We rent robot work cells to small factories by the month, mostly for loading machines and packing.
We need a small six-axis industrial arm that stands on our floor plinths and survives frequent moves and untrained users.

1. We will take 400 arms a year.
2. It carries 4 kg at a reach of 551 mm, measured from the shoulder joint to the wrist centre. A 4 kg load may have its centre 30 mm ahead of the tool face, a 2 kg load 120 mm.
3. The arm turns at least 300° on its base. The three large joints reach 200°/s and the three wrist joints 300°/s. It repeats to ±0.05 mm.
4. With the wrist straight, the last 240 mm, tool face included, must enter a round 150 mm machine opening at any roll.
5. It weighs at most 30 kg, for two people or a hoist.
6. Our plinths have four M10 threads on a 144 mm square and two 6 mm pins, 152 mm apart on the crosswise centreline. Our tools fit ISO 9409-1-31.5-4-M5.
7. Our controllers drive 200 V servo motors, 1,200 W in all, and supply 24 V for brakes. They connect at the rear by a size 10B heavy-duty plug. Every joint must hold when power fails.
8. Tools need at least eight signal wires and three air lines at 6 bar at the forearm. No cable may hang outside the moving arm.
9. It works two shifts a day indoors, in oily dust, and is wiped down wet.
10. A joint driven past its range at full speed and load must stop without harm to arm or cables.
11. It remembers its position for six months unplugged. Anything that must be renewed for this comes out with the arm bolted down.
12. The maker builds small automation machines. It has no dies for large metal parts, and its fitters work with hand tools.

---

## What the stretched arm asks of each joint

The worst case is the arm level and straight. The load then hangs 551 + 78 + 30 = 659 mm from the shoulder joint, where 78 mm is my distance from wrist centre to tool face. That is 4 × 9.81 × 0.659 = 26 N m. I estimate 12 kg of links centred 0.27 m out, which adds 32 N m. J3 carries 4 × 9.81 × 0.394 = 15 N m of load and about 9 of links. J4 and J5, with the wrist bent, carry 4 × 9.81 × 0.108 = 4.2 N m of load and about 0.4 of wrist.

| Joint | Static need, N m | Rated / peak, N m | Motor and reduction | Speed |
|---|---|---|---|---|
| J1 base | none | 71 / 178 | 400 W, belt 34:26, 80:1 | 300°/s |
| J2 shoulder | 58 | 87 / 204 | 400 W, belt 1:1, 100:1 | 250°/s |
| J3 elbow | 24 | 28 / 57 | 200 W, belt 1:1, 100:1 | 300°/s |
| J4 roll | 4.6 | 11 / 33 | 100 W, belt 40:32, 50:1 | 450°/s |
| J5 tilt | 4.6 | 5.4 / 19 | 50 W, belt 1:1, 80:1 | 360°/s |
| J6 tool | none if centred | 3.5 / 8.3 | 50 W, direct, 50:1 | 600°/s |

The motors add up to 1,200 W. The reducers set all the torque limits: at 70% efficiency J2's motor gives 1.27 × 100 × 0.7 = 89 N m, but its reducer is rated at 87. J1 works against inertia, about 3.1 kg m² stretched out. Leaving out the drive's own inertia, its 71 N m reach full speed in 3.1 × 5.24 / 71 = 0.23 s.

## Gearing without backlash

A planetary gearhead with 3 arcminutes of play would let the wrist move 551 × 0.00087 = 0.48 mm, about five times the 0.1 mm band that ±0.05 mm allows. I use strain wave reducers, whose crossed-roller output bearings also locate the links.

## Motors beside the joints

A 400 W motor in line with its J2 reducer is 114 + 34 = 148 mm long. The shoulder's fork is 104 mm wide inside, and the other side of the joint must stay open for cables. So J2, J3 and J5 have their motors across the link below or behind the joint, with a belt on the left. On the right each link turns on a ball bearing round a hollow steel trunnion. That bearing floats endwise, so it doesn't fight the reducer's.

J1 and J4 have hollow reducers with the motor alongside. J2's belt pulls 204 / 100 / 0.7 / 0.0207 = 141 N at peak torque, against 160 N allowed.

## Getting the forearm through the opening

J5's motor is 76 mm long and lies across the forearm. On the tilt axis, with its 17.5 mm reducer, it would need 93.5 mm in a fork of 70.5 mm. Behind the fork it keeps the forearm to 116 mm over the covers, or about 126 mm across its corners. J6's motor and reducer form a cartridge inside the wrist.

## Cables that twist

The harness rises through J1, passes under the right-hand covers and through the trunnions, and ends in the forearm. Each link clamps it, so each free length takes one joint's twist. J1 is nearly the worst: 170° in 365 mm, or 466° a metre. There the cores lie loose in braided sleeves, taken to bear 720° a metre. J4 gets a slack turn in the elbow.

## Stopping a runaway base

Stretched out at full speed, the arm holds ½ × 3.1 × 5.24² = 43 J about J1. A pad that gives 3 mm would meet it with 14 kN on average. Instead, a screw head under the shoulder pushes a sliding steel shoe into a curved urethane buffer of 18 × 15 mm section, 108 mm long. I estimate 30 mm of squeeze and 4.1 kN, which absorbs ½ × 4.1 × 30 = 62 J. Still pushing at its peak, the drive adds 178 × 0.44 rad = 78 J to the arm's 43 and the 17 of its own spinning parts, so the whole stop, from the screw head to the cast lug behind the buffer, must be made stronger for about 138 J.

J2, J3 and J5 meet urethane pads just past their ranges. J2 brings ½ × 3.1 × 4.36² = 29 J, or 10 kN on average if its 6 mm pads give 3 mm, and its drive pushes on as J1's does. It needs buffers with a longer stroke, which will take some of its range, since its motor lies close under them. J3's 4 kg load alone brings ½ × 4 × (0.394 × 5.24)² = 8.5 J. At the back end of its range a single bumper meets it: if its 5 mm wall gives 2 mm, its M6 screw takes 4.3 kN on average. That bumper and screw, and J5's pads, must be sized with the links and drives added. J4 and J6 rely on the controller. Each needs a buffered stop, which will limit J6 to under one turn.

## Making 400 a year

Without dies for large metal parts, the choice is sand casting or solid stock. The shoulder alone would need a block of 174 × 168 × 223 mm, 17.6 kg, and cutters couldn't reach all its hollows. Cores make those hollows, and milling finishes the faces, seats, slots and threads. Covers need screw seats and sealing rims, so they are moulded. Five moulds make all seven covers, because one shape fits both sides of the upper arm and another both sides of the forearm.

| Pieces | Material | Process and its demand |
|---|---|---|
| Six link bodies | aluminium A356 | sand cast, milled; draft, milling stock |
| Seven covers | PC-ABS | injection moulded; 2.5 mm walls, draft |
| Motor plates | S235 steel; J4's 6061 aluminium | laser cut, tapped; flat |
| Input shafts, trunnions | C45 steel | turned, ground |
| Input caps, J6 motor adapter | 6061 aluminium | turned; bored in one chucking |
| Tool flange | stainless 303 | turned, milled |
| Stop shoe | 42CrMo4 | laser cut, faced |
| Buffers, J2 pads | polyurethane rubber | laser cut |
| Rear plate | 6061 aluminium | laser cut, milled |
| Hatches, rating plate | 5052 aluminium | laser cut |
| Bottom plate, harness brackets, cable saddles | DC01 steel | laser cut; brackets and saddles bent |
| Harness post | S235 steel | laser cut, bent |
| Battery board | FR4 | etched, soldered |
| Gaskets | closed-cell foam | laser cut; squeezed from 1.5 to 1 mm |
| Cable tubes; cowl | acetal; PA12 | turned; powder printed |

J4's plate is aluminium because it carries the motor's heat into the elbow casting. Motors with brakes and absolute encoders, reducers, belts, pulleys, bearings, seals and connectors are bought.

## Building and servicing it

Fitters build upward from the base. The upper arm, elbow and wrist are each filled with reducer and bearings, then hung in their forks. The wrist goes in before the J6 cartridge, whose leads are drawn out through the trunnion. The harness is threaded with the joints at mid-travel; covers close last. The five belted motors slide on slotted plates to tension the belts.

Backup cells sit on the left hatch and their circuit board on the right, so both come out with the arm bolted down. Each joint has a pair of 5 mm slots for a gauge key, to reset its zero.

## Check against the brief

| Need | Verdict |
|---|---|
| 551 mm reach | Met: 265 + √(285² + 25²) = 551 mm |
| 4 kg at 30 mm, 2 kg at 120 mm | Static torque met at every joint, tightest at J3 and J5; acceleration and stiffness to be tested |
| Turn and speeds | Met: 340°; slowest large joint 250°/s, slowest wrist joint 360°/s |
| ±0.05 mm | To be tested |
| 150 mm opening | Met by the bare arm: about 126 mm, for 273 mm back from the tool face; to be tested with the user's plug and air tubes fitted |
| 30 kg | About 24 kg estimated; to be weighed |
| Plinth, tool and plug | Met in size: bolts on a 144 mm square, pins 2 × 76 = 152 mm apart, flange to ISO 9409-1-31.5-4-M5, size 10B shell at the rear; the plug's 42-pole insert and its wiring are still to be agreed with the buyer |
| 200 V, 1,200 W, holding | Voltage and power met; every motor has a brake, but those of J1 to J5 hold only through their belts, so holding is to be tested; a broken belt could drop arm or load on someone. At rest J2's belt, the most loaded, bears 58 / 100 / 0.0207 = 28 N of the 160 allowed; the belts of J2 to J5 must be checked between rentals and renewed on schedule, with the arm propped |
| Wires and air | Met: nine wires and four lines, all inside as far as the forearm |
| Two shifts, dust, wet wiping | To be tested |
| Overrun | J1 and J2 missed with their present buffers; J3 and J5 not shown, to be worked out and then tested; J4 and J6 missed, since they have no stops: a controller fault could wind up the harness at J4 and the tool's own lines at J6 |
| Six months' memory | 3 Ah / 0.3 mA = 10,000 h, against about 4,400 h needed; to be tested |
| Battery change | Met: four screws free each hatch from the base's side |
| 400 a year, maker's limits | Met in the choice of processes; not costed |

Other trade-offs remain. J1's drive is reached only from below, with the arm off its plinth. The J1 and J4 belts pass round the harness, which must be drawn back to renew them. Most joints can't hold their full rated torque continuously at top speed.

The model that follows has none of these stronger buffers and new stops yet, and can't be released without them. Every joint must then be driven into its stop at full speed and load.

design.py (build123d, millimetres) builds the pieces and their assembly, and ends with product, the parts list, where each made piece names the folder of its shop programs. Part 1 of 4:

FILE: design.py
"""Six-axis industrial arm, 4 kg, 551 mm reach: six aluminium castings, belt-driven strain wave reducers, moulded covers.

Each link is drawn in its own frame, on its joint: X forward, Y to the arm's left, Z up."""

import functools
import math
from bisect import bisect
from itertools import accumulate
from typing import NamedTuple

from build123d import *


# Skeleton
SHOULDER_HEIGHT, UPPER_ARM, ELBOW_OFFSET, FOREARM, WRIST = 335, 265, 25, 285, 78
POSE = dict(J1=-34, J2=37, J3=15, J4=15, J5=34, J6=0)  # from home: upper arm upright, forearm level
# J2 reaches less far back than forward, as the shoulder bulges to the rear round its motor
RANGES = dict(J1=(-170, 170), J2=(-95, 130), J3=(-140, 60), J4=(-170, 170), J5=(-120, 120), J6=(-360, 360))
X, Y, Z = Vector(1, 0, 0), Vector(0, 1, 0), Vector(0, 0, 1)

# Shop practice
DRAFT, STOCK, LEAD_IN, PLAY = 1.3, 1.5, 0.5, 0.03
SHAFT_PRESS, SEAT_PRESS, HUB_PRESS, SLIP, FLOAT = 0.008, 0.015, 0.02, 0.006, 0.5  # m5, N7, r6, g5; the end play of a floating bearing
TRACK_RELIEF, SEAL_LEAD, PRESS_LEAD = 0.08, 1.5, (0.25, 0.9)  # a lip's track, h11, and the small end of its cone, under the seal's size; a press seat's 15 degree cone
SUPPORT_PRESS, PIN_PRESS = 0.02, 0.012  # N7 of the large thin rings, which lie on the cool side of their joints; m6
ZERO_SLOT = (5, 7, 1.5)  # width, length, least depth: a pair across each joint takes a 5 mm gauge key at the joint's zero
# The two floors of a pair lie at one radius, for a straight key. The key of J6 is stepped: it bridges the reducer's ring, and its leg in the flange is 10 longer
ZERO_FLOORS = dict(J1=82.5, J2=57.5, J3=47.5, J4=44.5, J5=33.5, J6=28.5)
CAST_WALL, CAST_FILLET, COVER_WALL = 5, 3, 2.5
EDGE_BREAK = 0.4  # the chamfer round the castings' milled outer faces, which is cut but not drawn
SILL_FILLET = 1.5  # inside a shoulder cover, where its dome meets its sill
GASKET, GASKET_SHEET = 1, 1.5  # closed-cell foam, squeezed by a third against a solid stop
PITCH = {2: 0.4, 2.5: 0.45, 3: 0.5, 4: 0.7, 5: 0.8, 6: 1, 8: 1.25, 10: 1.5, 12: 1}
CLEAR = {2: 2.4, 2.5: 2.9, 3: 3.4, 4: 4.5, 5: 5.5, 6: 6.6, 10: 11}
HEAD = {2.5: 4.5, 3: 5.5, 4: 7, 5: 8.5, 6: 10, 8: 13, 10: 16}
SINK = 2.24  # ISO 10642 head, in thread diameters


class Reducer(NamedTuple):
    """A hat-type strain wave unit: the inner ring is screwed to the fixed link, the outer ring to the moving one. It brings its lip seal and face O-rings."""
    name: str
    ratio: int
    outer: float
    inner: float
    pilot: float
    length: float
    ring: float  # the outer ring's share of the length
    outer_pcd: float
    inner_pcd: float
    m: float
    screws: int  # in each ring
    bore: float
    shaft: float  # the hollow input shaft, if it has one
    grams: tuple


REDUCERS = dict(
    J1=Reducer("strain wave reducer size 25, 80:1, hollow input shaft, crossed-roller bearing", 80, 110, 85, 60, 32, 23, 102, 76, 4, 12, 29, 38, (800, 900, 400)),
    J2=Reducer("strain wave reducer size 25, 100:1, crossed-roller bearing", 100, 110, 84, 64, 34, 23, 102, 76, 4, 12, 14, 0, (600, 700, 140)),
    J3=Reducer("flat strain wave reducer size 20, 100:1, crossed-roller bearing", 100, 90, 69, 50, 19, 14, 84, 61, 3, 12, 14, 0, (220, 240, 60)),
    J4=Reducer("strain wave reducer size 17, 50:1, hollow input shaft 25 x 21 in low-torque sealed bearings, crossed-roller bearing", 50, 80, 60, 45, 28, 19, 74, 54, 3, 8, 21, 25, (380, 440, 150)),
    J5=Reducer("flat strain wave reducer size 14, 80:1, crossed-roller bearing", 80, 70, 49, 34, 17.5, 16, 63, 43, 3, 8, 8, 0, (130, 170, 30)))
RING_ANGLES = {joint: [(k + 0.5) * 360 / unit.screws for k in range(unit.screws)] for joint, unit in REDUCERS.items()} | {"J6": [22.5 + 45 * k for k in range(8)]}
J4_INNER_ANGLES, J5_OUTER_ANGLES = (0, 30, 150, 180, 210, 240, 270, 330), (45, 90, 135, 225, 270, 315)
HOLLOW_CAP, HOLLOW_END = 7, dict(J1=25, J4=22)  # a hollow unit's bearing cap, which is its pilot, and its shaft's end
J5_COUNTERBORE, J6_GRIP = 2, 3.4
J5_PILOT = (54, 2)  # the H7 recess in the back of the J5 reducer's outer ring, which centres it on the wrist
J6_CAM, J6_DOWEL = (2.6, 9), (3, 8, 26)  # the wave generator, from the unit's back; the tool flange's dowel and its circle
DOWEL_SLOT = (J6_DOWEL[0] + 0.01, 1)  # width and travel: it points at the tool flange's spigot, so that the spigot centres and the dowel only clocks
J6_RATIO, J6_BODY, J6_PCD, J6_OUTPUT, J6_OUTPUT_PCD, J6_BACK, J6_BACK_PCD = 50, 46, 53, 32, 13, 44, 39.5


class Motor(NamedTuple):
    name: str
    frame: float
    stator: float
    brake: float
    encoder: float
    pilot: float
    pcd: float
    m: float
    shaft: float
    reach: float
    torque: tuple  # rated and peak, N m
    grams: tuple


MOTORS = {
    "400 W": Motor("AC servo motor 200 V 400 W 2.4 A, 24 V brake, absolute encoder, short keyed shaft 14 x 20", 60, 66, 28, 20, 50, 70, 4, 14, 20, (1.27, 3.8), (850, 260, 340, 70)),
    "200 W": Motor("AC servo motor 200 V 200 W 1.5 A, 24 V brake, absolute encoder, short keyed shaft 14 x 20", 60, 48, 28, 20, 50, 70, 4, 14, 20, (0.64, 1.9), (560, 180, 340, 70)),
    "100 W": Motor("AC servo motor 200 V 100 W 1.1 A, 24 V brake, absolute encoder, angled plugs, short keyed shaft 8 x 17", 40, 48, 24, 18, 30, 46, 3, 8, 17, (0.32, 0.95), (300, 80, 170, 40)),
    "50 W": Motor("AC servo motor 200 V 50 W 0.8 A, 24 V brake, absolute encoder, short keyed shaft 8 x 12", 40, 34, 24, 18, 30, 46, 3, 8, 12, (0.16, 0.48), (190, 55, 170, 40)),
    "Wrist": Motor("short round AC servo motor 200 V 50 W 0.8 A, 24 V brake, absolute encoder, axial flying leads of loose ETFE cores in braided sleeves, with plugs", 34, 33, 17, 14, 16, 26, 2, 6, 13.5, (0.16, 0.48), (150, 45, 90, 25))}
MOTOR_FLANGE, PLUG = {60: 6, 40: 5}, {60: (24, 8), 40: (19.5, 5)}  # by frame; the plugs' faces from the axis, and from the middle
SHAFT_SHOULDER, ANGLED_PLUG = (17, 3), (22.2, 2.6, 26)  # a 60 frame motor's; the J4 motor's plugs: their leads from the axis and from the middle, their top
LEAD_OUTLET, LEAD_FLAT = (10, 5.5, 26, 8), 15  # the wrist motor's moulded outlet: width, height, its face behind the motor's, length; the flat behind it, from the axis


class Stage(NamedTuple):
    """A belt stage. The reducer's pulley has two flanges, which guide the belt. The motor's is wider and has none, so that the endless belt slides on over its end;
    at J5, where the cover leaves no room for that, it has flanges too, and goes onto its shaft with the belt round it."""
    teeth: int
    motor_teeth: int
    pitch: float
    width: float
    motor_width: float
    belt: float
    m: float
    between: float  # the flanges
    both_flanged: bool = False


# J1 gears down against the drag of its hollow shaft's seals, and J4 to keep its motor cool. J2 pulls 141 N at its peak torque, where the belt bears 160
STAGES = dict(J1=Stage(34, 26, 5, 13, 18, 9, 4, 11), J2=Stage(26, 26, 5, 13, 18, 9, 4, 11), J4=Stage(40, 32, 3, 10, 11.5, 6, 3, 8), J5=Stage(24, 24, 3, 9, 9, 6, 3, 8, True))
STAGES["J3"] = STAGES["J2"]
CENTRES = dict(J1=94.8, J2=105, J3=137.5, J4=65.9, J5=114)  # for stock belts
BEARINGS = {"6808": (40, 52, 7), "6805": (25, 37, 7), "6902": (15, 28, 7), "6800": (10, 19, 5), "688": (8, 16, 4), "685": (5, 11, 5)}
SNAP_RINGS = {28: (28.8, 1.3, 1.2, 1.75), 16: (16.7, 1.1, 1, 1.6)}  # type SB, by bore: the groove's diameter and width, the ring's thickness and depth
J6_SEAL = (8, 16, 4)  # shaft, bore, width
SHAFT_FLAT = {6: 0.5, 8: 0.5, 14: 1, 25: 0.5, 38: 1}
KEYS = {14: (5, 3, 14), 12: (4, 2.5, 10), 8: (2, 1.2, 6), 6: (2, 1.2, 6)}  # DIN 6885 A, by shaft: side, depth in the shaft, length
END_WASHER, END_THREAD, CAM_WASHER = (4.3, 20, 1.5), (4, 10.5), (2.7, 8, 0.8)  # what clamps the large pulleys, and the J6 wave generator

# Motor plates: half width, half length, thickness, the slots' places across and along the belt
LARGE_PLATE, SMALL_PLATE, SLOT_TRAVEL = (40, 30, 4, 35.5, 12), (30, 20, 3, 25, 10), 3
# The J4 plate is of aluminium. Its wing lies in heat paste on 380 mm2 of a milled ledge, so that the elbow is the motor's heat sink
J4_PLATE, J4_WING, J4_LEDGE = (29, 20, 5), (-34.5, -3.5, 30), (-21, 7)  # half width, half length, thickness; the wing's edge, from, to; the ledge's edge and thickness
J4_PLATE_SCREWS, J4_ASIDE = [(-27.5, 3.5), (-27.5, 22), (24, -14.5)], -1.5  # its motor stands aside, 3 clear of the J3 reducer's wall
MOTOR_WINDOWS = dict(J2=(62, 64), J3=(62, 64), J5=(44, 42))  # milled; behind them the cast walls stand 3 off the motors

# Base
FOOT, FOOT_HEIGHT, FOOT_CORNER, FOOT_BOLTS, FOOT_SEAT, FOOT_PINS = 180, 12, 16, 144, 9.5, 76
FOOT_RELIEF, ANCHOR = (44, 1.5), (25, 2)  # half width and depth; the foot bolts' length and washers
DRUM, DRUM_HEIGHT, DRUM_FILLET, SCALLOP, SCALLOP_DEPTH = 168, 175, 6, 55, 7.5
HATCH_FACE, HATCH_MIDDLE, HATCH, HATCH_SCREWS = 81, 84, (70, 96, 2), (56, 82)
HATCH_PAD = HATCH_FACE + 3.5  # as cast; a sill of it stays under the milled face
HATCH_OPENING, HATCH_SEAL, HATCH_POSTS, STANDOFF = (60, 66), (68, 75), (36, 45), (4.2, 8, 4.5)  # the standoffs' shank, length and thread
LUG_FACE, LUG_HEIGHT, LUG, LUG_HOLES = 89, 150, (94, 20), 72
BOX_END, BOX_WIDTH, BOX_TOP, BOX_CORNER = -150, 112, (165.5, 150), 16
RATING_PLATE, RATING_AT, RATING_SCREWS = (44, 72, 1), (-122, 64), (36, 64)  # on the box's left side
REAR_MIDDLE, REAR_PLATE, REAR_SCREWS, REAR_OPENING, REAR_SEAL = 77, (98, 128, 6), (84, 114), (84, 96), (94, 107)
DECK, DECK_THICKNESS, DECK_HOLES, J1_MOTOR_FACE = 152, 7, (98, 64), 121
# The J1 stop, in the well. At 171 degrees either way an M8 head under the shoulder meets the pin of a shoe, which slides on along the well's milled wall
# and squeezes a buffer against a cast lug. The stretched arm with 4 kg at full speed brings 43 J and its drive 17. A buffer of 270 mm2 by 108, at 55 MPa,
# takes these 60 J in 30 mm, or 25 degrees, at 4.1 kN, and 75 J before the shoe's slots end. The pin then presses 330 MPa on its hole. Angles count from the rear
WELL, STOP_RADIUS, STOP_PIN, STOP_TRAVEL = 77, 64, (8, 22), 28
SHOE, SHOE_SCREW = (56, WELL - 0.2, 81, 11.8), (8, 13, 3, 6, 8)  # radii, half angle, thickness; the screws' shoulder, head, its height, thread, its length
SHOE_PLATE, SHOE_ROOM = 12, 12  # the rolled plate that the shoe is faced from; the length of the screws' shoulder, under whose heads it slides
SHOE_SCREWS, SHOE_SLOT = (66, 44), 9.4  # radius and angle; the slots are so wide that the wall takes the thrust, and the screws only hold the shoe down
BUFFER, STOP_LUG_TOP = (58.5, WELL - 0.5, 92, 15), 165  # radii, angle, thickness
SHOE_TRACK, BUFFER_LIP = (12, 6), (71.5, 166.2, 64)  # the milled width, and the rail in it; the lip that the buffers lie under: radius, underside, angle from the front
BUFFER_KERB, KERB_ANGLES = (5, 3, 5), (-62, -18, 18, 62)  # they keep the buffers off the reducer: width, height, half angle
FLOOR_OPENING, FLOOR_RECESS, FLOOR_DEPTH, FLOOR_SHEET = (-130, 56, 43.5), (-143, 68, 52.5), 4, 2  # from x, to x, half width
FLOOR_SCREWS = [(x, y) for x in (-125, -40, 45) for y in (-47.5, 47.5)]
SOCKET, SOCKET_SCREWS, SOCKET_WINDOW, HOOD = (43, 93, 29), (32, 83), (35, 65), (43, 73, 72)  # heavy-duty connector, size 10B, with the high hood
EARTH_STUD, BASE_EARTH, USER_INLET, AIR_INLETS = (33, 40), (49.5, 0), (34, 102), [(-35, z) for z in (50, 66, 82, 98)]
LUG_RING, LUG_BARREL = (8, 0.8), (4.4, 7.5, 10)  # ring terminal: diameter and sheet; its barrel, how far out and how high
BOARD, BOARD_CORNER = (44, 60, 1.6), 3
HOLDER, HOLDER_FLOOR, CELL = (57, 62, 15), 2.2, (14.3, 50.3)  # four AA cells
POST, POST_AT, POST_SCREWS, POST_SLOTS, POST_TIE = (26, 22, 104, 3), (-46, 20), 14, (56, 76, 96), 6  # width, foot, height, sheet

# Shoulder. Rows: height, rear, front, half width, fullness at the rear and the front
RING_BOTTOM, RING_TOP, SHOULDER_FLOOR = 176, 189, (184, 191)
SHOULDER_ROWS = [(173, -84, 84, 84, 2, 2), (188, -84, 84, 84, 2, 2), (208, -89, 72, 88, 2.9, 2.3), (232, -90, 53, 95, 4, 3.4), (260, -85, 45, 99, 5.6, 5.2),
                 (288, -75, 52, 100, 6.8, 6.8), (313, -67, 62, 100, 7.5, 7.5), (335, -64, 64, 100, 7.5, 7.5)]
SHOULDER_GAP, SHOULDER_CHEEK, CHEEK_RELIEF = 52, 12, 1
SADDLE = [(-105, 250), (-53, 271.5, 40), (0, 273, 20), (65, 222), (100, 222)]  # the floor of the fork, from the rear: x, z, radius
J2_PAD, J2_PAD_SCREWS, J2_PADS = (20, 102, 6), 90, {0: 31, 2: 22.5}  # the stop pads on that floor, behind the barrel and under it, and how far along which of its slopes they lie
SHOULDER_CEILING = [(74, 204), (13, 253.5, 10), (-3, 268.3, 12), (-54, 267.4, 20), (-110, 231)]  # 7 or more thick under the pads
J2_MOTOR_X, EYE_SEAT, EYE_HEIGHT, EYE_ANGLES = -28, 82.5, 182.5, (67, 113, 247, 293)
SHOULDER_SCREWS = [(21, 387, 68), (43, 289, -22), (43, 199, 35), (-50, 198, 215), (-75, 270, 161), (-58, 328, 171)]  # x, z, and the way that each notch opens
SHOULDER_WINDOW, SHOULDER_SADDLE = [(-75, 206, 24), (37, 206, 6), (37, 237, 12), (8, 260, 12), (-75, 260, 20)], (6, 282)

# Upper arm. Its cheeks and covers lean on a line from J3 to its motor; their rows count along that line from J3
BARREL, BARREL_HALF, BARREL_BLEND, TRUNK_HALF, POD_LEAN = 120, 51.3, 14, 50, 6
TRUNK_ROWS = [(5, -54, 50, 53, 5, 5), (35, -54, 45, 53, 4.2, 4.2), (62, -55, 38, 53, 3.4, 3.6), (90, -59, 36, 58, 3.6, 4), (128, -62, 34, 66, 4.5, 5), (152, -58, 35, 68, 5, 5), (176, -53, 35, 68, 5, 5), (204, -47, 36, 68, 5, 5)]
POD_ROWS = [(-137, -52, 52, 90, 7, 7), (-112, -51, 51, 90, 7, 7), (-75, -48, 48, 90, 7, 7), (-40, -48, 48, 90, 7, 7), (0, -50, 50, 90, 7, 7)]
ARM_GAP, ARM_CHEEK, SCOOP, SCOOP_LINE = 47.5, 12, 55, ((27, 132), (19, 182))
ELBOW_SWING = 94
BACK_LUG = (16, 71)  # on the right cheek, for the bumper at the far end of J3's range: its thickness and reach
POD_SCREWS = [(0, 43, 90), (41, -35, 0), (46, -126, 0), (0, -182, 270), (-46, -126, 180), (-41, -35, 180)]
ARM_WINDOW, ARM_SADDLES = (-31, 31, -176, -107), (-92, -58)

# Elbow. Rows: x, bottom, top, half width, fullness below and above, height of the widest line
ELBOW_BACK, ELBOW_FRONT, ELBOW_HALF, ELBOW_BOSS = -50, 89, 46.7, 99
ELBOW_ROWS = [(-52, -66, 62, 45, 5, 2.5, 15), (0, -69, 67, 46, 5, 2.4, 18), (44, -69, 70, 46, 5, 2.2, 22), (57, -67, 71, 46, 4.8, 2.1, 24), (63, -54, 71, 46, 3.4, 2.1, 25),
              (69, -35, 71, 46, 2.5, 2, 25), (78, -24, 71, 46, 2.1, 2, 25), (91, -21, 71, 46, 2, 2, 25)]
BUMPER_AT, BUMPER, BUMPER_SEAT, BUMPER_RELIEF, BUMPER_MARGIN = (61, 7), (20, 9, 3), 45, 55, 1.5  # diameter, height, base; it lands so many degrees past the range
BUMPER_BOSS = 23
TOP_BOSS, TOP_BOSS_X, TOP_BOSS_FACE, TOP_BOSS_HOLES = (36, 12), 46, 72, 24
TOP_BOSS_DEPTH = 11  # down to a pad inside, which keeps its holes blind over the J4 belt
CAP_PROFILE, CAP_TAPER = [(-50, 80), (-75, 16), (-56, -84)], 14
CAP_SCREWS = [(26, 45, 50), (-26, 45, 130), (-33, -52, 225), (33, -52, 315)]
J4_MOTOR_FACE, BULKHEAD, J3_BOSS = 36, 7, (30, 18)  # the boss behind the J3 input bearing, which leaves the full cast wall: diameter, y

# Forearm, counted from the wrist centre
FOREARM_ROOT, FOREARM_SPLIT, FOREARM_GAP, GAP_END, GAP_STEP = -195, 42, (-33, 37.5), -76, -37
FOREARM_ROWS = [(-197, -46, 46, 46, 2, 2), (-192, -46, 46, 46.5, 2.05, 2.05), (-172, -45, 45, 50, 2.7, 2.7), (-147, -44, 44, 58, 4, 4), (-76, -43, 43, 58, 4.6, 4.6), (0, -38.5, 38.5, 58, 5.2, 5.2)]
FOREARM_SCREWS = [(32, 0, 0), (-6, 31.5, 88), (-76, 35, 88), (-148, 34, 92), (-186, 0, 180), (-148, -34, 268), (-76, -35, 272), (-6, -31.5, 272)]
FOREARM_COVER_END = [(-194.5, 9.5, 14), (-138, 60, 1)]  # x, z, radius: cut back where it would run out too thin to mould
J5_FACING = 0.3  # what the side milling leaves on the left cheek, for the back-facing of the reducer's seat
FOREARM_WINDOW, ROOT_RECESS, ROOT_WALL = (-170, -88, -24, 24), 2, 8
USER_PAD, USER_FACE, USER_SOCKET_X, USER_PLUG, AIR_PORTS = (-150, -88, 19), 45, -115, 8, [(-142, -12), (-142, 12), (-130, -6), (-130, 6)]
USER_TURN, USER_FLANGE = 25, (25, 2.5)  # the socket looks to the left, so that a plug in it clears the wrist; its screws apart and its flange

# Wrist and tool flange (ISO 9409-1-31.5-4-M5)
WRIST_BARREL, WRIST_RIGHT, NOSE, NOSE_END, NOSE_RING, ADAPTER = 70, -32, 60, 60, 6, 5
NOSE_SLOT, WRIST_RIB, WRIST_RIB_HOLE = 12, (34, 10), 27  # the J6 zero slot's length; the rib's length and width
WRIST_PLUG = (5, 5, 45)  # a blanking screw in a fixing hole on the barrel's back: thread, length, angle from the top
LEAD_WAY = (16, -14.5, -19)  # beside the motor, for its outlet and the leads, which run straight ahead of it as it slides in: diameter, y, end
J5_STOP, J5_GROOVE, J5_PAD = (27.5, 5, 123), (8, 6), 5.5  # a screw in the right cheek: radius, thread, where it meets the pads in the wrist's groove
FLANGE, FLANGE_BORE, FLANGE_BORE_DEPTH, FLANGE_PCD, FLANGE_PIN = 40, 20, 9, 31.5, 5


class Input(NamedTuple):
    """An input shaft and its cap, counted outward from the cheek's inner face."""
    far: str
    near: str
    far_at: float
    collar: float
    near_at: float
    cheek: float
    flange: float
    flange_d: float
    seal: tuple  # bore and width
    cone: float  # the length of the seal's lead-in: 20 degrees on the arm's shaft, 25 on the wrist's
    pulley_at: float
    pulley_bore: float
    rebate: float = 0  # round the flange, so that the screws' heads lie clear of the belt


class Trunnion(NamedTuple):
    bearing: str
    bore: float
    neck: float
    cheek: float
    flange: float
    flange_d: float
    pcd: float
    m: float


INPUTS = dict(J2=Input("6800", "6902", -24, 18, 2, 12, 5, 86, (24, 7), 2, 20, 12, rebate=1.5), J3=Input("6800", "6902", -24, 18, 2, 12, 5, 70, (24, 7), 2, 20, 12),
              J5=Input("685", "688", -16.5, 10, 0, 4.5, 2.5, 52, (12, 3), 1.5, 7.5, 6))
ARM_TRUNNION, WRIST_TRUNNION = Trunnion("6808", 32, 43, 12, 4, 66, 55, 4), Trunnion("6805", 20, 28, 9, 2.5, 46, 37, 3)
TRUNNION_ANGLES, TRUNNION_GAP, SPIGOT = (45, 135, 225, 315), 1.5, 2
O_RING, O_RING_GROOVE = 1.5, (1.25, 2)  # squeezed by a sixth; depth and width
BUSH = (1.25, 1.5, 1, 0.4)  # wall, how far the flange stands out, its thickness, barb
GROMMET = (18, 24)
COUPLER, COUPLER_AT, COUPLER_EAR, COUPLER_LEADS = (26, 20, 8), (-112, 14), (16, 15.5, 2), 10  # the J6 leads' plugs: size, place; screws apart, their offset, ear
LEAD_COIL, FOREARM_EARTH = (-59, 17.5, 4.5), (-112, -30)  # the J6 leads' slack turn: its middle, inner radius, the step to the outer
# Leads over their sheaths, of ETFE cores: 6 x 0.5 mm2, 6 x 0.25, three screened pairs of 0.08, 9 x 0.14; air tube; one core of 1.5
LARGE_LEAD, SMALL_LEAD, ENCODER_LEAD, USER_LEAD, AIR_TUBE, BOND_LEAD = 5, 4.3, 4, 4.5, 4, 2.2
TUBES = dict(J1=(28, 25, 44, 2, 68), J4=(20, 18, 30, 2, 53))  # outside, bore, flange, its thickness, length under it
SADDLE_CLAMP = (26, 23, 12, 1.5, 44, 54)  # clear width and height, length, sheet, screws apart, width over the feet
# The cowl over the J1 tube: outside, bore, flange's thickness, height of its bend, lean, top, wall; and the tab that clocks it: width, reach
COWL, COWL_TAB = (32.5, 26, 2, 191, 45, 214, 1.8), (6, 27)
COWL_RECESS = (38, 2.4)  # diameter and depth, over the tube's recess: the reducer clamps the tube's flange alone, and the cowl's is caught above it
# The brackets that the harness is tied to where it enters the shoulder and the upper arm: width, foot, sheet, screws apart and from the tongue; the tongue's neck
BRACKET, BRACKET_NECK, SLEEVE, TIE = (20, 14, 1.5, 10, 9), (14, 14), (25, 1.5), (4.8, 1.2)  # the rubber wrap's bore and wall; a tie's width and thickness
SHOULDER_HOLD, ARM_HOLD, ARM_BRACKET_AT = (20, -41, 224), (13, -28, -196), -150  # the bundle's middle in the ties; on the upper arm along the covers' line
CLIP, CLIP_SCREW = (18, 12, 2.3, 18, 1.6), (-35, 17)  # the elbow's rubber-lined clip: bore, width, wall, its screw from its middle, ear; where that screw stands
J4_TIE_AT = 60  # round the J4 motor and its two leads, behind its face
BOARD_PLUGS = [(14, -12), *((-9, y) for y in (-17.5, -10.5, -3.5, 3.5, 10.5, 17.5))]  # cells, then the six encoders


# ---------------------------------------------------------------- plain solids

def rod(d, start, way, length):
    return Solid.make_cylinder(d / 2, length, Plane(Vector(start), z_dir=way))


def slab(x0, x1, y0, y1, z0, z1):
    (x0, x1), (y0, y1), (z0, z1) = sorted((x0, x1)), sorted((y0, y1)), sorted((z0, z1))
    return Solid.make_box(x1 - x0, y1 - y0, z1 - z0, Plane((x0, y0, z0)))


def figure(corners, plane=Plane.XY):
    """A face through corners (u, v) or (u, v, radius)."""
    points, runs = [Vector(*c[:2]) for c in corners], []
    for k, (c, p) in enumerate(zip(corners, points)):
        back, on = (points[k - 1] - p).normalized(), (points[(k + 1) % len(points)] - p).normalized()
        r, half = c[2] if len(c) > 2 else 0, math.radians(back.get_angle(on)) / 2
        runs.append((p + back * (r / math.tan(half)), p + (back + on).normalized() * (r / math.sin(half) - r), p + on * (r / math.tan(half))) if r else (p,))
    edges = []
    for run, following in zip(runs, runs[1:] + runs[:1]):
        edges += [Edge.make_three_point_arc(*run)] if len(run) == 3 else []
        edges += [Edge.make_line(run[-1], following[0])] if (run[-1] - following[0]).length > 1e-6 else []
    return plane * Face(Wire(edges))


def oblong(u0, u1, v0, v1, r=0):
    (u0, u1), (v0, v1) = sorted((u0, u1)), sorted((v0, v1))
    return [(u0, v0, r), (u1, v0, r), (u1, v1, r), (u0, v1, r)]


def centred(size, r=0, at=(0, 0)):
    return oblong(at[0] - size[0] / 2, at[0] + size[0] / 2, at[1] - size[1] / 2, at[1] + size[1] / 2, r)


def grid(size, at=(0, 0)):
    return [c[:2] for c in centred(size, 0, at)]


def circle(pcd, angles):
    return [(pcd / 2 * math.cos(math.radians(a)), pcd / 2 * math.sin(math.radians(a))) for a in angles]


def turn(u, v, angle):
    c, s = math.cos(math.radians(angle)), math.sin(math.radians(angle))
    return u * c - v * s, u * s + v * c


def bowed(r0, r1, a0, a1, round_ends=False):
    """A face between two radii and two angles; with round ends, a curved slot."""
    on = lambda r, a, ahead=0: Vector(*turn(r, ahead, a))
    sides = [Edge.make_three_point_arc(on(r, a0), on(r, (a0 + a1) / 2), on(r, a1)) for r in (r0, r1)]
    ends = [Edge.make_three_point_arc(on(r0, a), on((r0 + r1) / 2, a, ahead * (r1 - r0) / 2), on(r1, a)) if round_ends else Edge.make_line(on(r0, a), on(r1, a)) for a, ahead in ((a0, -1), (a1, 1))]
    return Face(Wire([ends[0], sides[1], ends[1], sides[0]]))


def along_x(corners, x0, x1):
    """A prism of corners (y, z)."""
    return Solid.extrude(figure(corners, Plane.YZ.offset(x0)), X * (x1 - x0))


def along_y(corners, y0, y1):
    """A prism of corners (x, z)."""
    return Solid.extrude(figure(corners, Plane.XZ.offset(-y0)), Y * (y1 - y0))


def along_z(corners, z0, z1):
    return Solid.extrude(figure(corners, Plane.XY.offset(z0)), Z * (z1 - z0))


def tapered(size, r, at, y0, y1, draft=DRAFT):
    """A rounded block on the XZ plane, of that size at y1, with draft from y0."""
    grow = abs(y1 - y0) * math.tan(math.radians(draft))
    wires = [figure(centred((size[0] + 2 * g, size[1] + 2 * g), r + g, at), Plane.XZ.offset(-y)).outer_wire() for y, g in ((y0, grow), (y1, 0))]
    return Solid.make_loft(wires, ruled=True)


def ridged(size, r, at, half):
    """The same to both sides of the parting."""
    return tapered(size, r, at, 0, half) + tapered(size, r, at, 0, -half)


def spun(profile, at=(0, 0, 0), way=Z):
    """A solid of revolution: profile (radius, height), or with a corner radius."""
    return Plane(Vector(at), z_dir=way) * Solid.revolve(figure(profile, Plane.XZ), 360, Axis.Z)


def barrel(d, y0, y1, at=(0, 0)):
    """A drum about Y, of diameter d at the parting, with draft."""
    lean = math.tan(math.radians(DRAFT))
    return spun([(0, y0), (d / 2 + y0 * lean, y0), (d / 2, 0), (d / 2 - y1 * lean, y1), (0, y1)], (at[0], 0, at[1]), Y)


def blended(body, other, radius, where=lambda middle: True):
    """Two solids as one, with a fillet where they meet."""
    both = body.fuse(other)
    return both.fillet(radius, [edge for edge in new_edges(body, other, combined=both) if where(edge.center())])


# ---------------------------------------------------------------- sculpted bodies

UPRIGHT, LEVEL = (Z, X), (X, Z)  # the way that the rows count, and the way of their two extents


def quarter(r, w, n, over, lean):
    """Points (extent, y) from the parting to the widest line: a superellipse with draft, cut `over` from a barrel's axis."""
    points = []
    for k in range(301):
        t = math.pi / 2 * (1 - math.cos(math.pi * k / 300)) / 2
        y = w * math.sin(t) ** (2 / n)
        reach = (r - lean * y) * max(math.cos(t), 0) ** (2 / n) * (k < 300)
        if reach <= over:
            return points + [(0, last[1] + (y - last[1]) * (last[0] - over) / (last[0] - reach))]
        points.append((math.sqrt(reach ** 2 - over ** 2), y))
        last = reach, y


def between(rows, a):
    """The row at a, on curves that pass through the given rows and never overshoot them."""
    steps = [q[0] - p[0] for p, q in zip(rows, rows[1:])]
    rates = [[(v - u) / h for u, v in zip(p, q)] for p, q, h in zip(rows, rows[1:], steps)]
    level = [1] + [0] * (len(rows[0]) - 1)
    slopes = [level, *([2 * p * q / (p + q) if p * q > 0 else 0 for p, q in zip(a_, b_)] for a_, b_ in zip(rates, rates[1:])), level]
    k = min(max(bisect([r[0] for r in rows], a) - 1, 0), len(steps) - 1)
    t, h = (a - rows[k][0]) / steps[k], steps[k]
    return [(1 + 2 * t) * (1 - t) ** 2 * u + t * (1 - t) ** 2 * h * p + t * t * (3 - 2 * t) * v + t * t * (t - 1) * h * q for u, v, p, q in zip(rows[k], rows[k + 1], slopes[k], slopes[k + 1])]


def sculpt(rows, ways, wall=0.0, barrels=(False, False), tip=0.45, draft=DRAFT, step=11):
    """A smooth body, symmetric about XZ. An end that is a barrel closes round its row, about Y. With wall: the room inside."""
    rows = [(*r[:6], r[6] if len(r) > 6 else (r[1] + r[2]) / 2) for r in rows]
    lean, stations = math.tan(math.radians(draft)), []
    for k in range(121):
        a = rows[0][0] + (rows[-1][0] - rows[0][0]) * k / 120
        row, near = between(rows, a), [between(rows, min(max(a + e, rows[0][0]), rows[-1][0])) for e in (-1, 1)]
        inset = [wall * math.hypot(1, (near[1][i] - near[0][i]) / (near[1][0] - near[0][0])) for i in (1, 2, 3)]
        stations.append((a, row[1] + inset[0], row[2] - inset[1], row[3] - inset[2], *row[4:], 0))
    for end, way in ((0, -1), (-1, 1)):
        if barrels[end]:
            a, low, high, w, n = stations[end][:5]
            last = ((high - low) / 2 - lean * tip * w) * (1 - tip ** n) ** (1 / n)
            more = [(a + way * (over := last * math.sin(math.pi / 2 * (1 - (1 - k / 80) ** 1.5))), *stations[end][1:7], over) for k in range(1, 81)]
            stations = more[::-1] + stations if way < 0 else stations + more
    halves = [[quarter(abs(s[i] - s[6]), s[3], s[i + 3], s[7], lean) for i in (1, 2)] for s in stations]
    keys = [(s[0], s[6] - low[0][0], s[6] + high[0][0], low[-1][1]) for s, (low, high) in zip(stations, halves)]
    run = [0, *accumulate(math.hypot(q[0] - p[0], max(abs(v - u) for u, v in zip(p[1:], q[1:]))) for p, q in zip(keys, keys[1:]))]
    count, wires = max(round(run[-1] / step), 12), []
    for k in range(count + 1):
        i = min(bisect(run, run[-1] * k / count) - 1, len(run) - 2)
        t = (run[-1] * k / count - run[i]) / (run[i + 1] - run[i])
        s = [u + (v - u) * t for u, v in zip(stations[i], stations[i + 1])]
        low, high = (quarter(abs(s[j] - s[6]), s[3], s[j + 3], s[7], lean) for j in (1, 2))
        fine = [(s[6] - u, y) for u, y in low] + [(s[6] + u, y) for u, y in high[-2::-1]]
        arc = [0, *accumulate(math.dist(p, q) for p, q in zip(fine, fine[1:]))]
        spots = [(bisect(arc, d := arc[-1] * j / 18) - 1, d) for j in range(1, 18)]
        points = [fine[0], *(tuple(u + (v - u) * (d - arc[j]) / (arc[j + 1] - arc[j]) for u, v in zip(fine[j], fine[j + 1])) for j, d in spots), fine[-1]]
        slants = [lean * abs(s[j] - s[6]) / half[0][0] for j, half in ((1, low), (2, high))]
        wires.append(Wire([Edge.make_spline([ways[0] * s[0] + ways[1] * u + Y * (side * y) for u, y in points],
                                            [(ways[1] * slant + Y * (side * way)).normalized() * (arc[-1] / 18) for slant, way in zip(slants, (1, -1))],
                                            parameters=list(range(19)), scale=False) for side in (1, -1)]))
    return Solid.make_loft(wires)


# ---------------------------------------------------------------- machined features, which the programs read too

class Cut(NamedTuple):
    kind: str
    name: str
    up: Vector  # toward the tool
    at: list
    d: float
    depth: float
    more: float = 0
    fit: bool = False
    jig: bool = False
    pilot: bool = False


def faced(name, up, corner, opposite, stock=3, r=10):
    """A plane between two corners, with what stands on it taken off; r is the radius of its corners."""
    return Cut("face", name, up, [Vector(corner), Vector(opposite)], 2 * r, stock)


def flanked(name, up, start, end, height, tool):
    """An upright face along the line from start to end; the air lies to the left of that line."""
    return Cut("flank", name, up, [Vector(start), Vector(end)], tool, height)


def bored(name, up, mouth, d, depth, fit=False, island=0, pilot=False):
    """fit: the bore fits; pilot: the island that stays in it does."""
    return Cut("bore", name, up, [Vector(mouth)], d, depth, island, fit, pilot=pilot)


def back_faced(name, up, middle, d, bore, stock=3):
    """A round face behind a bore, which a disc cutter reaches through it, in the set-up that sizes the bore."""
    return Cut("back", name, up, [Vector(middle)], d, stock, bore)


def opened(name, up, floor, across, size, height, r=4):
    """A cast window, milled to size round its middle at floor; its first size lies along across."""
    return Cut("window", name, up, [Vector(floor), Vector(floor) + across * (size[0] / 2) + up.cross(across) * (size[1] / 2), Vector(floor) + across], 2 * r, height)


def slotted(name, up, start, end, width, height):
    """A slot between the middles of its two round ends, which lie on its floor."""
    return Cut("slot", name, up, [Vector(start), Vector(end)], width, height)


def grooved(name, up, centre, start, sweep, width, height):
    """A curved slot, anticlockwise from start as the tool sees it."""
    return Cut("groove", name, up, [Vector(centre), Vector(start)], width, height, sweep)


def zero_slot(joint, up, seam, inward, length=ZERO_SLOT[1], step=0):
    """seam: the point of the joint's axis in the face where the slot opens toward the other link."""
    width, _, depth = ZERO_SLOT
    floor = Vector(seam) + up * (ZERO_FLOORS[joint] - step)
    return slotted(f"{joint} zero slot", up, floor - inward * 2, floor + inward * (length - width / 2), width, 5 * depth)


def keyseat(d, middle):
    """In a shaft along Z, toward +X."""
    side, depth, length = KEYS[d]
    return slotted("keyseat", X, *((d / 2 - depth, 0, middle + way * (length - side) / 2) for way in (-1, 1)), side, depth + 0.5)


def drilled(name, up, mouths, d, depth, sink=0, jig=False):
    return Cut("drill", name, up, [Vector(p) for p in mouths], d, depth, sink, jig=jig)


def reamed(name, up, mouths, d, depth):
    return Cut("ream", name, up, [Vector(p) for p in mouths], d, depth)


def spotted(name, up, floors, d, height):
    return Cut("spot", name, up, [Vector(p) for p in floors], d, height)


def tapped(name, up, mouths, m, depth, through=False, jig=False):
    return Cut("tap", name, up, [Vector(p) for p in mouths], m, depth + 2.2 * PITCH[m] * through, jig=jig)


def tap_drill(cut):
    """Diameter and full depth of the hole under a thread."""
    return round((cut.d - PITCH[cut.d]) * 20) / 20, cut.depth + 2 * PITCH[cut.d]


def point_of(d):
    return d / 2 / math.tan(math.radians(70))


def chips(cut):
    """What a feature takes out."""
    r, h, up, first = cut.d / 2, cut.depth, cut.up, cut.at[0]
    if cut.kind == "face":
        plane = Plane(first, x_dir=Y if abs(up.X) > 0.5 else X, z_dir=up)
        far = plane.to_local_coords(cut.at[1])
        return [Solid.extrude(figure(oblong(0, far.X, 0, far.Y, r), plane), up * h)]
    if cut.kind == "flank":
        return [Solid.make_box((cut.at[1] - first).length, cut.d, h, Plane(first, x_dir=cut.at[1] - first, z_dir=up))]
    if cut.kind == "window":
        plane = Plane(first, x_dir=cut.at[2] - first, z_dir=up)
        corner = plane.to_local_coords(cut.at[1])
        return [Solid.extrude(figure(centred((2 * corner.X, 2 * corner.Y), r), plane), up * h)]
    if cut.kind in ("slot", "groove"):
        plane, run = Plane(first, x_dir=cut.at[1] - first, z_dir=up), (cut.at[1] - first).length
        return [Solid.extrude(plane * (bowed(run - r, run + r, 0, cut.more, True) if cut.more else figure(oblong(-r, run + r, -r, r, r))), up * h)]
    if cut.kind == "bore":
        mouth = [(r, -LEAD_IN), (r + LEAD_IN, 0), (r + LEAD_IN, 0.01)] if cut.fit else [(r, 0.01)]
        profile = [(cut.more / 2, -h), (r, -h), *mouth, (cut.more / 2, 0.01)]
    elif cut.kind == "back":
        profile = [(0, -h), (r, -h), (r, 0), (0, 0)]
    elif cut.kind == "spot":
        profile = [(0, 0), (r, 0), (r, h), (0, h)]
    elif cut.kind == "tap":
        core, deep = tap_drill(cut)
        profile = [(0, -deep - point_of(core)), (core / 2, -deep), (core / 2, -h), (r, -h), (r, 1), (0, 1)]
    elif cut.kind == "ream":
        profile = [(0, -h - 1 - point_of(cut.d - 0.2)), (r - 0.1, -h - 1), (r - 0.1, -h), (r, -h), (r, 1), (0, 1)]
    else:
        mouth = [(r, r - cut.more / 2), (cut.more / 2 + 1, 1)] if cut.more else [(r, 1)]
        profile = [(0, -h - point_of(cut.d)), (r, -h), *mouth, (0, 1)]
    return [spun(profile, p, up) for p in cut.at]


def machine(cuts):
    """Takes the features out of the part that is being built: planes, bores and slots one by one, then the holes."""
    for cut in cuts:
        if cut.kind not in ("drill", "ream", "tap"):
            add(chips(cut), mode=Mode.SUBTRACT, clean=False)
    add([chip for cut in cuts if cut.kind in ("drill", "ream", "tap") for chip in chips(cut)], mode=Mode.SUBTRACT, clean=False)


def on_y(points, y, at=(0, 0)):
    return [(at[0] + p[0], y, at[1] + p[1]) for p in points]


def on_z(points, z, at=(0, 0)):
    return [(at[0] + p[0], at[1] + p[1], z) for p in points]


def on_x(points, x, at=(0, 0)):
    return [(x, at[0] + p[0], at[1] + p[1]) for p in points]


def slots_of(plate):
    """A motor plate's screws: across the belt, and along it."""
    return grid((2 * plate[3], 2 * plate[4]))


def cast_window(joint, at):
    return centred([side - 2 * STOCK for side in MOTOR_WINDOWS[joint]], 3, at)


def saddle_screws(at, angle=0):
    return [(at[0] + u, at[1] + v) for u, v in (turn(side * SADDLE_CLAMP[4] / 2, 0, angle) for side in (-1, 1))]


def cheek_cuts(joint, trunnion, at, gap, face):
    """Both cheeks of a fork: the input cap and the reducer's face on the left, the trunnion on the right."""
    unit, (right, left) = REDUCERS[joint], gap
    return [bored("input cap's seat", Y, (at[0], face, at[1]), unit.pilot, face - left + 2, fit=True),
            back_faced("reducer's face", Y, (at[0], left, at[1]), unit.inner + 3, unit.pilot),
            drilled("reducer's screws", Y, on_y(circle(unit.inner_pcd, RING_ANGLES[joint]), face, at), CLEAR[unit.m], face - left + 1),
            bored("trunnion's seat", -Y, (at[0], -face, at[1]), trunnion.neck, face + right + 2, fit=True),
            tapped("trunnion's screws", -Y, on_y(circle(trunnion.pcd, TRUNNION_ANGLES), -face, at), trunnion.m, face + right, through=True)]


def hub_cuts(joint, trunnion, left, right, angles, thread):
    """What turns in a fork: the reducer's seat and the input bearing on the left, the support bearing on the right."""
    unit, shaft = REDUCERS[joint], INPUTS[joint]
    (_, far, far_width), (bore, outer, width) = BEARINGS[shaft.far], BEARINGS[trunnion.bearing]
    return [tapped("reducer's screws", Y, on_y(circle(unit.outer_pcd, angles), left - unit.length), unit.m, thread),
            bored("input bearing's seat", Y, (0, left + shaft.far_at + far_width, 0), far - SEAT_PRESS, far_width, fit=True),
            bored("relief under the input bearing", Y, (0, left + shaft.far_at, 0), far - 2.5, 0.5),
            bored("support bearing's seat", -Y, (0, right[0], 0), outer - SUPPORT_PRESS, right[1] - right[0] + width, fit=True),
            bored("cable way", -Y, (0, right[1] + width, 0), (bore + outer) / 2 + 1, right[2])]


# ---------------------------------------------------------------- base

DECK_UNDER, SHELF = DECK - DECK_THICKNESS, J1_MOTOR_FACE + LARGE_PLATE[2]
EARTH_FACE = DECK_UNDER - 5
J1_PLATE_SCREWS = [(-CENTRES["J1"] + along, across) for across, along in slots_of(LARGE_PLATE)]
SHOE_PADS, TRACK_END = circle(2 * SHOE_SCREWS[0], (180 - SHOE_SCREWS[1], 180 + SHOE_SCREWS[1])), SHOE[2] + STOP_TRAVEL + 1
BUFFER_ANGLES = [180 + side * (SHOE[2] + BUFFER[2] / 2) for side in (-1, 1)]
BASE_CUTS = [
    drilled("holding holes", Z, on_z(grid(DECK_HOLES), DECK - 1), 6.6, DECK_THICKNESS + 1, jig=True),
    tapped("plugs of the holding holes", Z, on_z(grid(DECK_HOLES), DECK - 1), 8, DECK_THICKNESS + 1, through=True, jig=True),
    faced("top", Z, (-DRUM / 2 - 12, -DRUM / 2 - 12, DRUM_HEIGHT), (DRUM / 2 + 12, DRUM / 2 + 12, DRUM_HEIGHT), 5),
    bored("reducer's face", Z, (0, 0, DECK + 2), 96, 2),
    bored("reducer's pilot", Z, (0, 0, DECK), REDUCERS["J1"].pilot, DECK_THICKNESS + 2, fit=True),
    spotted("seats of the foot bolts", Z, on_z(grid((FOOT_BOLTS, FOOT_BOLTS)), FOOT_SEAT), 22, 3),
    drilled("reducer's screws", Z, on_z(circle(REDUCERS["J1"].inner_pcd, RING_ANGLES["J1"]), DECK), CLEAR[4], DECK_THICKNESS + 1),
    spotted("stop shoe's pads", Z, on_z(SHOE_PADS, DECK), 16, 3),
    tapped("stop shoe's screws", Z, on_z(SHOE_PADS, DECK), SHOE_SCREW[3], DECK_THICKNESS + STOCK, through=True),
    grooved("stop shoe's track", Z, (0, 0, DECK), (*turn(WELL - SHOE_TRACK[0] / 2, 0, 180 - TRACK_END), DECK), 2 * TRACK_END, SHOE_TRACK[0], DRUM_HEIGHT - DECK + 0.5),
    bored("buffers' lip", Z, (0, 0, DRUM_HEIGHT), 2 * BUFFER_LIP[0], DRUM_HEIGHT - STOP_LUG_TOP - 0.5),
    zero_slot("J1", -Y, (0, 0, DRUM_HEIGHT), -Z),

    faced("mounting face", -Z, (BOX_END - 14, -FOOT / 2 - 12, 0), (FOOT / 2 + 12, FOOT / 2 + 12, 0), 5),
    faced("bottom plate's recess", -Z, (FLOOR_RECESS[0], -FLOOR_RECESS[2], FLOOR_DEPTH), (FLOOR_RECESS[1], FLOOR_RECESS[2], FLOOR_DEPTH), FLOOR_DEPTH + 0.5, 9),
    faced("relief between the front pads", -Z, (FLOOR_RECESS[1] - 12, -FOOT_RELIEF[0], FOOT_RELIEF[1]), (FOOT / 2 + 14, FOOT_RELIEF[0], FOOT_RELIEF[1]), FOOT_RELIEF[1] + 0.5),
    spotted("seats of the reducer's screws", -Z, on_z(circle(REDUCERS["J1"].inner_pcd, RING_ANGLES["J1"]), DECK_UNDER), 12, 2),
    spotted("motor plate's pads", -Z, on_z(J1_PLATE_SCREWS, SHELF), 14, 2),
    spotted("earth point", -Z, on_z([BASE_EARTH], EARTH_FACE), 12, 2),
    tapped("bottom plate's screws", -Z, on_z(FLOOR_SCREWS, FLOOR_DEPTH), 3, 6),
    drilled("foot bolts", -Z, on_z(grid((FOOT_BOLTS, FOOT_BOLTS)), 0), CLEAR[10], FOOT_HEIGHT + 1),
    reamed("locating pins", -Z, [(0, side * FOOT_PINS, 0) for side in (-1, 1)], 6, 7),
    tapped("motor plate's screws", -Z, on_z(J1_PLATE_SCREWS, SHELF), 4, 8, jig=True),
    tapped("earth screw", -Z, on_z([BASE_EARTH], EARTH_FACE), 4, 6.5, jig=True),
    *(flanked("rear face", Y * side, *[(BOX_END, -side, z) for z in (BOX_TOP[1] + 6, -6)][::side], BOX_WIDTH / 2 + 2, 20) for side in (1, -1)),
    tapped("rear plate's screws", -X, on_x(grid(REAR_SCREWS), BOX_END, (0, REAR_MIDDLE)), 4, 7, through=True, jig=True),
    tapped("rating plate's screws", Y, on_y(grid(RATING_SCREWS), BOX_WIDTH / 2, RATING_AT), 2.5, CAST_WALL, through=True),
    *(cut for side in (1, -1) for cut in (  # the right side as the left
        faced("hatch face", Y * side, (-52, side * HATCH_FACE, 26), (52, side * HATCH_FACE, LUG_HEIGHT - LUG[1] / 2 - 2), 5),
        faced("hatch gasket's recess", Y * side, *on_y(grid(HATCH_SEAL)[::2], side * (HATCH_FACE - GASKET), (0, HATCH_MIDDLE)), GASKET + 0.2, 6),
        faced("lug face", Y * side, (-60, side * LUG_FACE, LUG_HEIGHT - 14), (60, side * LUG_FACE, LUG_HEIGHT + 14)),
        tapped("hatch screws", Y * side, on_y(grid(HATCH_SCREWS), side * HATCH_FACE, (0, HATCH_MIDDLE)), 3, 8),
        tapped("lug holes", Y * side, on_y([(-LUG_HOLES / 2, 0), (LUG_HOLES / 2, 0)], side * LUG_FACE, (0, LUG_HEIGHT)), 8, 12)))]


def scallop(grow=0):
    """The hollow over each foot bolt, which runs out toward the top of the drum."""
    lean = math.degrees(math.atan2(SCALLOP_DEPTH, DRUM_HEIGHT - FOOT_HEIGHT - 10))
    tool = spun([(0, -grow), (SCALLOP + grow, -grow, 0 if grow else DRUM_FILLET), (SCALLOP + grow, DRUM_HEIGHT), (0, DRUM_HEIGHT)])
    return [Rot(0, 0, angle) * Pos(DRUM / 2 - SCALLOP_DEPTH + SCALLOP, 0, FOOT_HEIGHT - 4) * Rot(0, lean, 0) * tool for angle in (45, 135, 225, 315)]


@functools.cache
def base_skin():
    r, half, ridge = DRUM / 2, FOOT / 2, FOOT / 2 * math.tan(math.radians(DRAFT))
    drum = spun([(0, -4), (r + 4.5, -4), (r + 4.5, FOOT_HEIGHT - 1.5), (r, FOOT_HEIGHT + 1.5, DRUM_FILLET), (r, DRUM_HEIGHT + 5), (0, DRUM_HEIGHT + 5)]).cut(*scallop())
    foot = along_z([(half - ridge, -half, FOOT_CORNER), (half + 0.5, 0), (half - ridge, half, FOOT_CORNER), (ridge - half, half, FOOT_CORNER), (-half - 0.5, 0), (ridge - half, -half, FOOT_CORNER)], -4, 20)
    foot &= along_x([(-half, -5), (half, -5), (half, FOOT_HEIGHT - ridge / 2), (0, FOOT_HEIGHT + ridge / 2), (-half, FOOT_HEIGHT - ridge / 2)], -half - 1, half + 1)
    w = BOX_WIDTH / 2
    box = Solid.make_loft([figure([(-w, -4), (w, -4), (w, top - 1.6, BOX_CORNER), (0, top), (-w, top - 1.6, BOX_CORNER)], Plane.YZ.offset(x)).outer_wire() for x, top in zip((-45, BOX_END - 4), BOX_TOP)], ruled=True)
    pads = [tapered((78, 129), 5, (0, 68), side * 60, side * HATCH_PAD, 6) for side in (1, -1)]
    lugs = [tapered(LUG, LUG[1] / 2 - 0.5, (0, LUG_HEIGHT), side * 62, side * (LUG_FACE + STOCK), 2) for side in (1, -1)]
    body = drum
    for part in (box, *pads, *lugs):
        body = blended(body, part, CAST_FILLET, lambda middle: middle.Z > FOOT_HEIGHT + 8)
    return body.fuse(foot) & ridged((half + 6 - BOX_END + STOCK, DRUM_HEIGHT + 2 * STOCK), 0, ((half + 6 + BOX_END - STOCK) / 2, DRUM_HEIGHT / 2), half + 1)


@functools.cache
def base_rooms():
    """The hollow under the deck, and the well over it."""
    w, floor = BOX_WIDTH / 2 - CAST_WALL, FOOT_HEIGHT + 1
    drum = spun([(0, floor), (DRUM / 2 - 6, floor, 4), (DRUM / 2 - 6, DECK_UNDER - STOCK, 4), (0, DECK_UNDER - STOCK)]).cut(*scallop(6)) & slab(-90, 90, -HATCH_FACE + 12, HATCH_FACE - 12, 0, DECK)
    box = along_x(oblong(-w, w, floor, DECK_UNDER - STOCK, 8), BOX_END + 7, -50)
    roof = along_y([(-130, DECK_UNDER - 2), (-82, DECK_UNDER - 2), (-88, DECK + 1, 3), (-130, DECK_UNDER + 1.5, 3)], -28, 28)
    shelves = [slab(-CENTRES["J1"] - 19, -CENTRES["J1"] + 19, side * 31, side * (w + 1), SHELF + 1, SHELF + 13) for side in (1, -1)]
    pads = [rod(11, (x, y, SHELF - STOCK), Z, 5) for x, y in J1_PLATE_SCREWS] + [rod(9, (*BASE_EARTH, EARTH_FACE - STOCK), Z, 6)]
    openings = [along_z(oblong(*FLOOR_OPENING[:2], -FLOOR_OPENING[2], FLOOR_OPENING[2], 10), -8, floor + 1),
                along_x(centred(REAR_OPENING, 10, (0, REAR_MIDDLE)), BOX_END - 8, BOX_END + 8),
                along_y(centred(HATCH_OPENING, 4, (0, HATCH_MIDDLE)), -HATCH_FACE - 6, HATCH_FACE + 6)]
    well = spun([(0, DECK_UNDER - 2), (REDUCERS["J1"].pilot / 2 - 2, DECK_UNDER - 2), (REDUCERS["J1"].pilot / 2 - 2, DECK + STOCK), (45, DECK + STOCK), (47, DECK - 1), (WELL + 0.2, DECK - 1, 1.5), (WELL + 0.2, DRUM_HEIGHT + 8), (0, DRUM_HEIGHT + 8)])
    on_wall = lambda r, middle, half, z0, z1, out=DRUM / 2: Solid.extrude(Pos(0, 0, z0) * bowed(r, out, middle - half, middle + half), Z * (z1 - z0))
    lug, (lip, under, reach) = 180 - SHOE[2] - BUFFER[2], BUFFER_LIP
    kerbs = [on_wall(BUFFER[0] - BUFFER_KERB[0], angle, BUFFER_KERB[2], DECK - 2, DECK - 1 + BUFFER_KERB[1], BUFFER[0] - 0.1) for angle in KERB_ANGLES]
    for metal in (*kerbs, on_wall(BUFFER[0] - 1, 0, lug, DECK - 2, STOP_LUG_TOP), on_wall(lip + 0.5, 0, lug, DECK, under + 1), on_wall(lip - STOCK, 0, reach, under, DRUM_HEIGHT + STOCK),
                  on_wall(WELL - STOCK, 180, TRACK_END - 1, DECK - 2, under), on_wall(WELL - SHOE_TRACK[1], 180, SHOE[2] - 1, DECK - 2, DECK + STOCK), *(rod(14, p, Z, STOCK + 2) for p in on_z(SHOE_PADS, DECK - 2))):
        well -= metal
    return drum.fuse(box).cut(*shelves, *pads).fuse(*openings, well, roof)


def make_base():
    with BuildPart() as base:
        add(base_skin())
        add(base_rooms(), mode=Mode.SUBTRACT)
        machine(BASE_CUTS)
    return base.part


# ---------------------------------------------------------------- shoulder

SHOULDER_FACE, J2_AT = SHOULDER_GAP + SHOULDER_CHEEK, (0, SHOULDER_HEIGHT)
J2_MOTOR_AT = (J2_MOTOR_X, SHOULDER_HEIGHT - math.sqrt(CENTRES["J2"] ** 2 - J2_MOTOR_X ** 2))
J2_WINDOW = cast_window("J2", J2_MOTOR_AT)
SLOPES = {k: (Vector(q[0], 0, q[1]) - Vector(p[0], 0, p[1])).normalized() for k, (p, q) in enumerate(zip(SADDLE, SADDLE[1:]))}
PAD_PLANES = [Plane(Vector(SADDLE[k][0], 0, SADDLE[k][1]) + SLOPES[k] * along, x_dir=SLOPES[k], z_dir=SLOPES[k].cross(Y)) for k, along in J2_PADS.items()]
PAD_SCREWS = [(0, side * J2_PAD_SCREWS / 2) for side in (-1, 1)]
BRACKET_SCREWS, BRACKET_OFF = [(side * BRACKET[3] / 2, -BRACKET[4]) for side in (-1, 1)], SLEEVE[0] / 2 + SLEEVE[1]
SHOULDER_BRACKET = Plane((SHOULDER_HOLD[0], -SHOULDER_FACE, SHOULDER_HOLD[2] - BRACKET_OFF), x_dir=X, z_dir=-Y)
COWL_FOOT = SHOULDER_FLOOR[0] + TUBES["J1"][3]
EYE_WAYS = [Vector(*way) for way in circle(2, EYE_ANGLES)]
SHOULDER_CUTS = [
    faced("underside", -Z, (-DRUM / 2 - 12, -DRUM / 2 - 12, RING_BOTTOM), (DRUM / 2 + 12, DRUM / 2 + 12, RING_BOTTOM), 5),
    bored("reducer's seat", -Z, (0, 0, RING_BOTTOM), REDUCERS["J1"].outer, SHOULDER_FLOOR[0] - RING_BOTTOM, fit=True),
    bored("tube's flange", -Z, (0, 0, SHOULDER_FLOOR[0]), TUBES["J1"][2], TUBES["J1"][3]),
    bored("cowl's flange", -Z, (0, 0, COWL_FOOT), *COWL_RECESS),
    slotted("cowl's tab", -Z, *((x, 0, COWL_FOOT + COWL_RECESS[1]) for x in (COWL[0] / 2, COWL_TAB[1] - COWL_TAB[0] / 2)), COWL_TAB[0] + 0.4, TUBES["J1"][3] + COWL_RECESS[1] + 0.5),
    bored("cable way", -Z, (0, 0, SHOULDER_FLOOR[0]), TUBES["J1"][1] + 8, 8),
    tapped("reducer's screws", -Z, on_z(circle(REDUCERS["J1"].outer_pcd, RING_ANGLES["J1"]), SHOULDER_FLOOR[0]), 4, 7, through=True),
    tapped("J1 stop", -Z, [(STOP_RADIUS, 0, RING_BOTTOM)], 8, SHOULDER_FLOOR[1] - RING_BOTTOM, through=True),
    *(tapped("stop pad's screws", plane.z_dir, [plane.from_local_coords(p) for p in PAD_SCREWS], 4, 8.5, through=True, jig=True) for plane in PAD_PLANES),
    flanked("fork's right pad", X, (-45, -SHOULDER_GAP, SHOULDER_HEIGHT + 44), (-45, -SHOULDER_GAP, SHOULDER_HEIGHT - 44), 90, 20),
    *(faced("cover face", Y * side, (-104, side * SHOULDER_FACE, RING_TOP + 0.5), (84, side * SHOULDER_FACE, SHOULDER_HEIGHT + 76)) for side in (-1, 1)),
    *cheek_cuts("J2", ARM_TRUNNION, J2_AT, (-SHOULDER_GAP, SHOULDER_GAP), SHOULDER_FACE),
    zero_slot("J1", -Y, (0, 0, RING_BOTTOM), Z),
    zero_slot("J2", X, (0, SHOULDER_GAP, SHOULDER_HEIGHT), Y),
    opened("motor's window", Y, on_y([J2_MOTOR_AT], SHOULDER_GAP)[0], -X, MOTOR_WINDOWS["J2"], SHOULDER_CHEEK + 1),
    *(tapped("cover screws", Y * side, on_y(SHOULDER_SCREWS, side * SHOULDER_FACE), 3, 7) for side in (1, -1)),
    tapped("motor plate's screws", Y, on_y(slots_of(LARGE_PLATE), SHOULDER_FACE, J2_MOTOR_AT), 4, 8),
    tapped("harness bracket's screws", -Y, [SHOULDER_BRACKET.from_local_coords(p) for p in BRACKET_SCREWS], 3, 7),
    tapped("cable saddle's screws", -Y, on_y(saddle_screws(SHOULDER_SADDLE), -SHOULDER_FACE), 3, 7),
    *(cut for way in EYE_WAYS for cut in (spotted("lifting eye's seat", way, [way * EYE_SEAT + Z * EYE_HEIGHT], 16, 5), tapped("lifting eye", way, [way * EYE_SEAT + Z * EYE_HEIGHT], 6, 14)))]


@functools.cache
def shoulder_body(wall=0.0):
    return sculpt(SHOULDER_ROWS, UPRIGHT, wall, (False, True), draft=0.6)


@functools.cache
def shoulder_skin():
    face, lean = SHOULDER_FACE + STOCK, math.tan(math.radians(DRAFT))
    keep = [(0, RING_BOTTOM - STOCK - 86 * lean), (86, RING_BOTTOM - STOCK), (86, RING_TOP - 0.6), (face, RING_TOP), (face, 420)]
    return shoulder_body() & along_x(keep + [(-y, z) for y, z in keep[:0:-1]], -120, 120)


@functools.cache
def shoulder_rooms():
    """The fork's gap, and the motor's room with its windows."""
    half, unit = SHOULDER_GAP + CHEEK_RELIEF, REDUCERS["J2"]
    gap = along_y([*SADDLE, (SADDLE[-1][0], 405), (SADDLE[0][0], 405)], -half, half)
    gap = gap.cut(*(rod(unit.inner + 2, (0, side * (SHOULDER_GAP - STOCK), SHOULDER_HEIGHT), Y * side, 5) for side in (1, -1)))
    gap = gap.fuse(rod(unit.pilot - 4, (0, 0, SHOULDER_HEIGHT), Y, SHOULDER_FACE + 4), rod(ARM_TRUNNION.neck - 4, (0, 0, SHOULDER_HEIGHT), -Y, SHOULDER_FACE + 4))
    room = shoulder_body(CAST_WALL) & along_y([(-110, SHOULDER_FLOOR[1]), (110, SHOULDER_FLOOR[1]), *SHOULDER_CEILING], -half, half)
    windows = [along_y(J2_WINDOW, half - 0.5, SHOULDER_FACE + 4), along_y(SHOULDER_WINDOW, 2 - half, -SHOULDER_FACE - 4)]
    seat = spun([(0, RING_BOTTOM - 8), (REDUCERS["J1"].outer / 2 - 2, RING_BOTTOM - 8), (REDUCERS["J1"].outer / 2 - 2, SHOULDER_FLOOR[0] - STOCK), (14, SHOULDER_FLOOR[0] - STOCK), (14, SHOULDER_FLOOR[1] + 2), (0, SHOULDER_FLOOR[1] + 2)])
    return gap, room.fuse(*windows, seat)


def make_shoulder():
    with BuildPart() as shoulder:
        add(shoulder_skin(), clean=False)
        for room in shoulder_rooms():
            add(room, mode=Mode.SUBTRACT, clean=False)
        machine(SHOULDER_CUTS)
    return shoulder.part
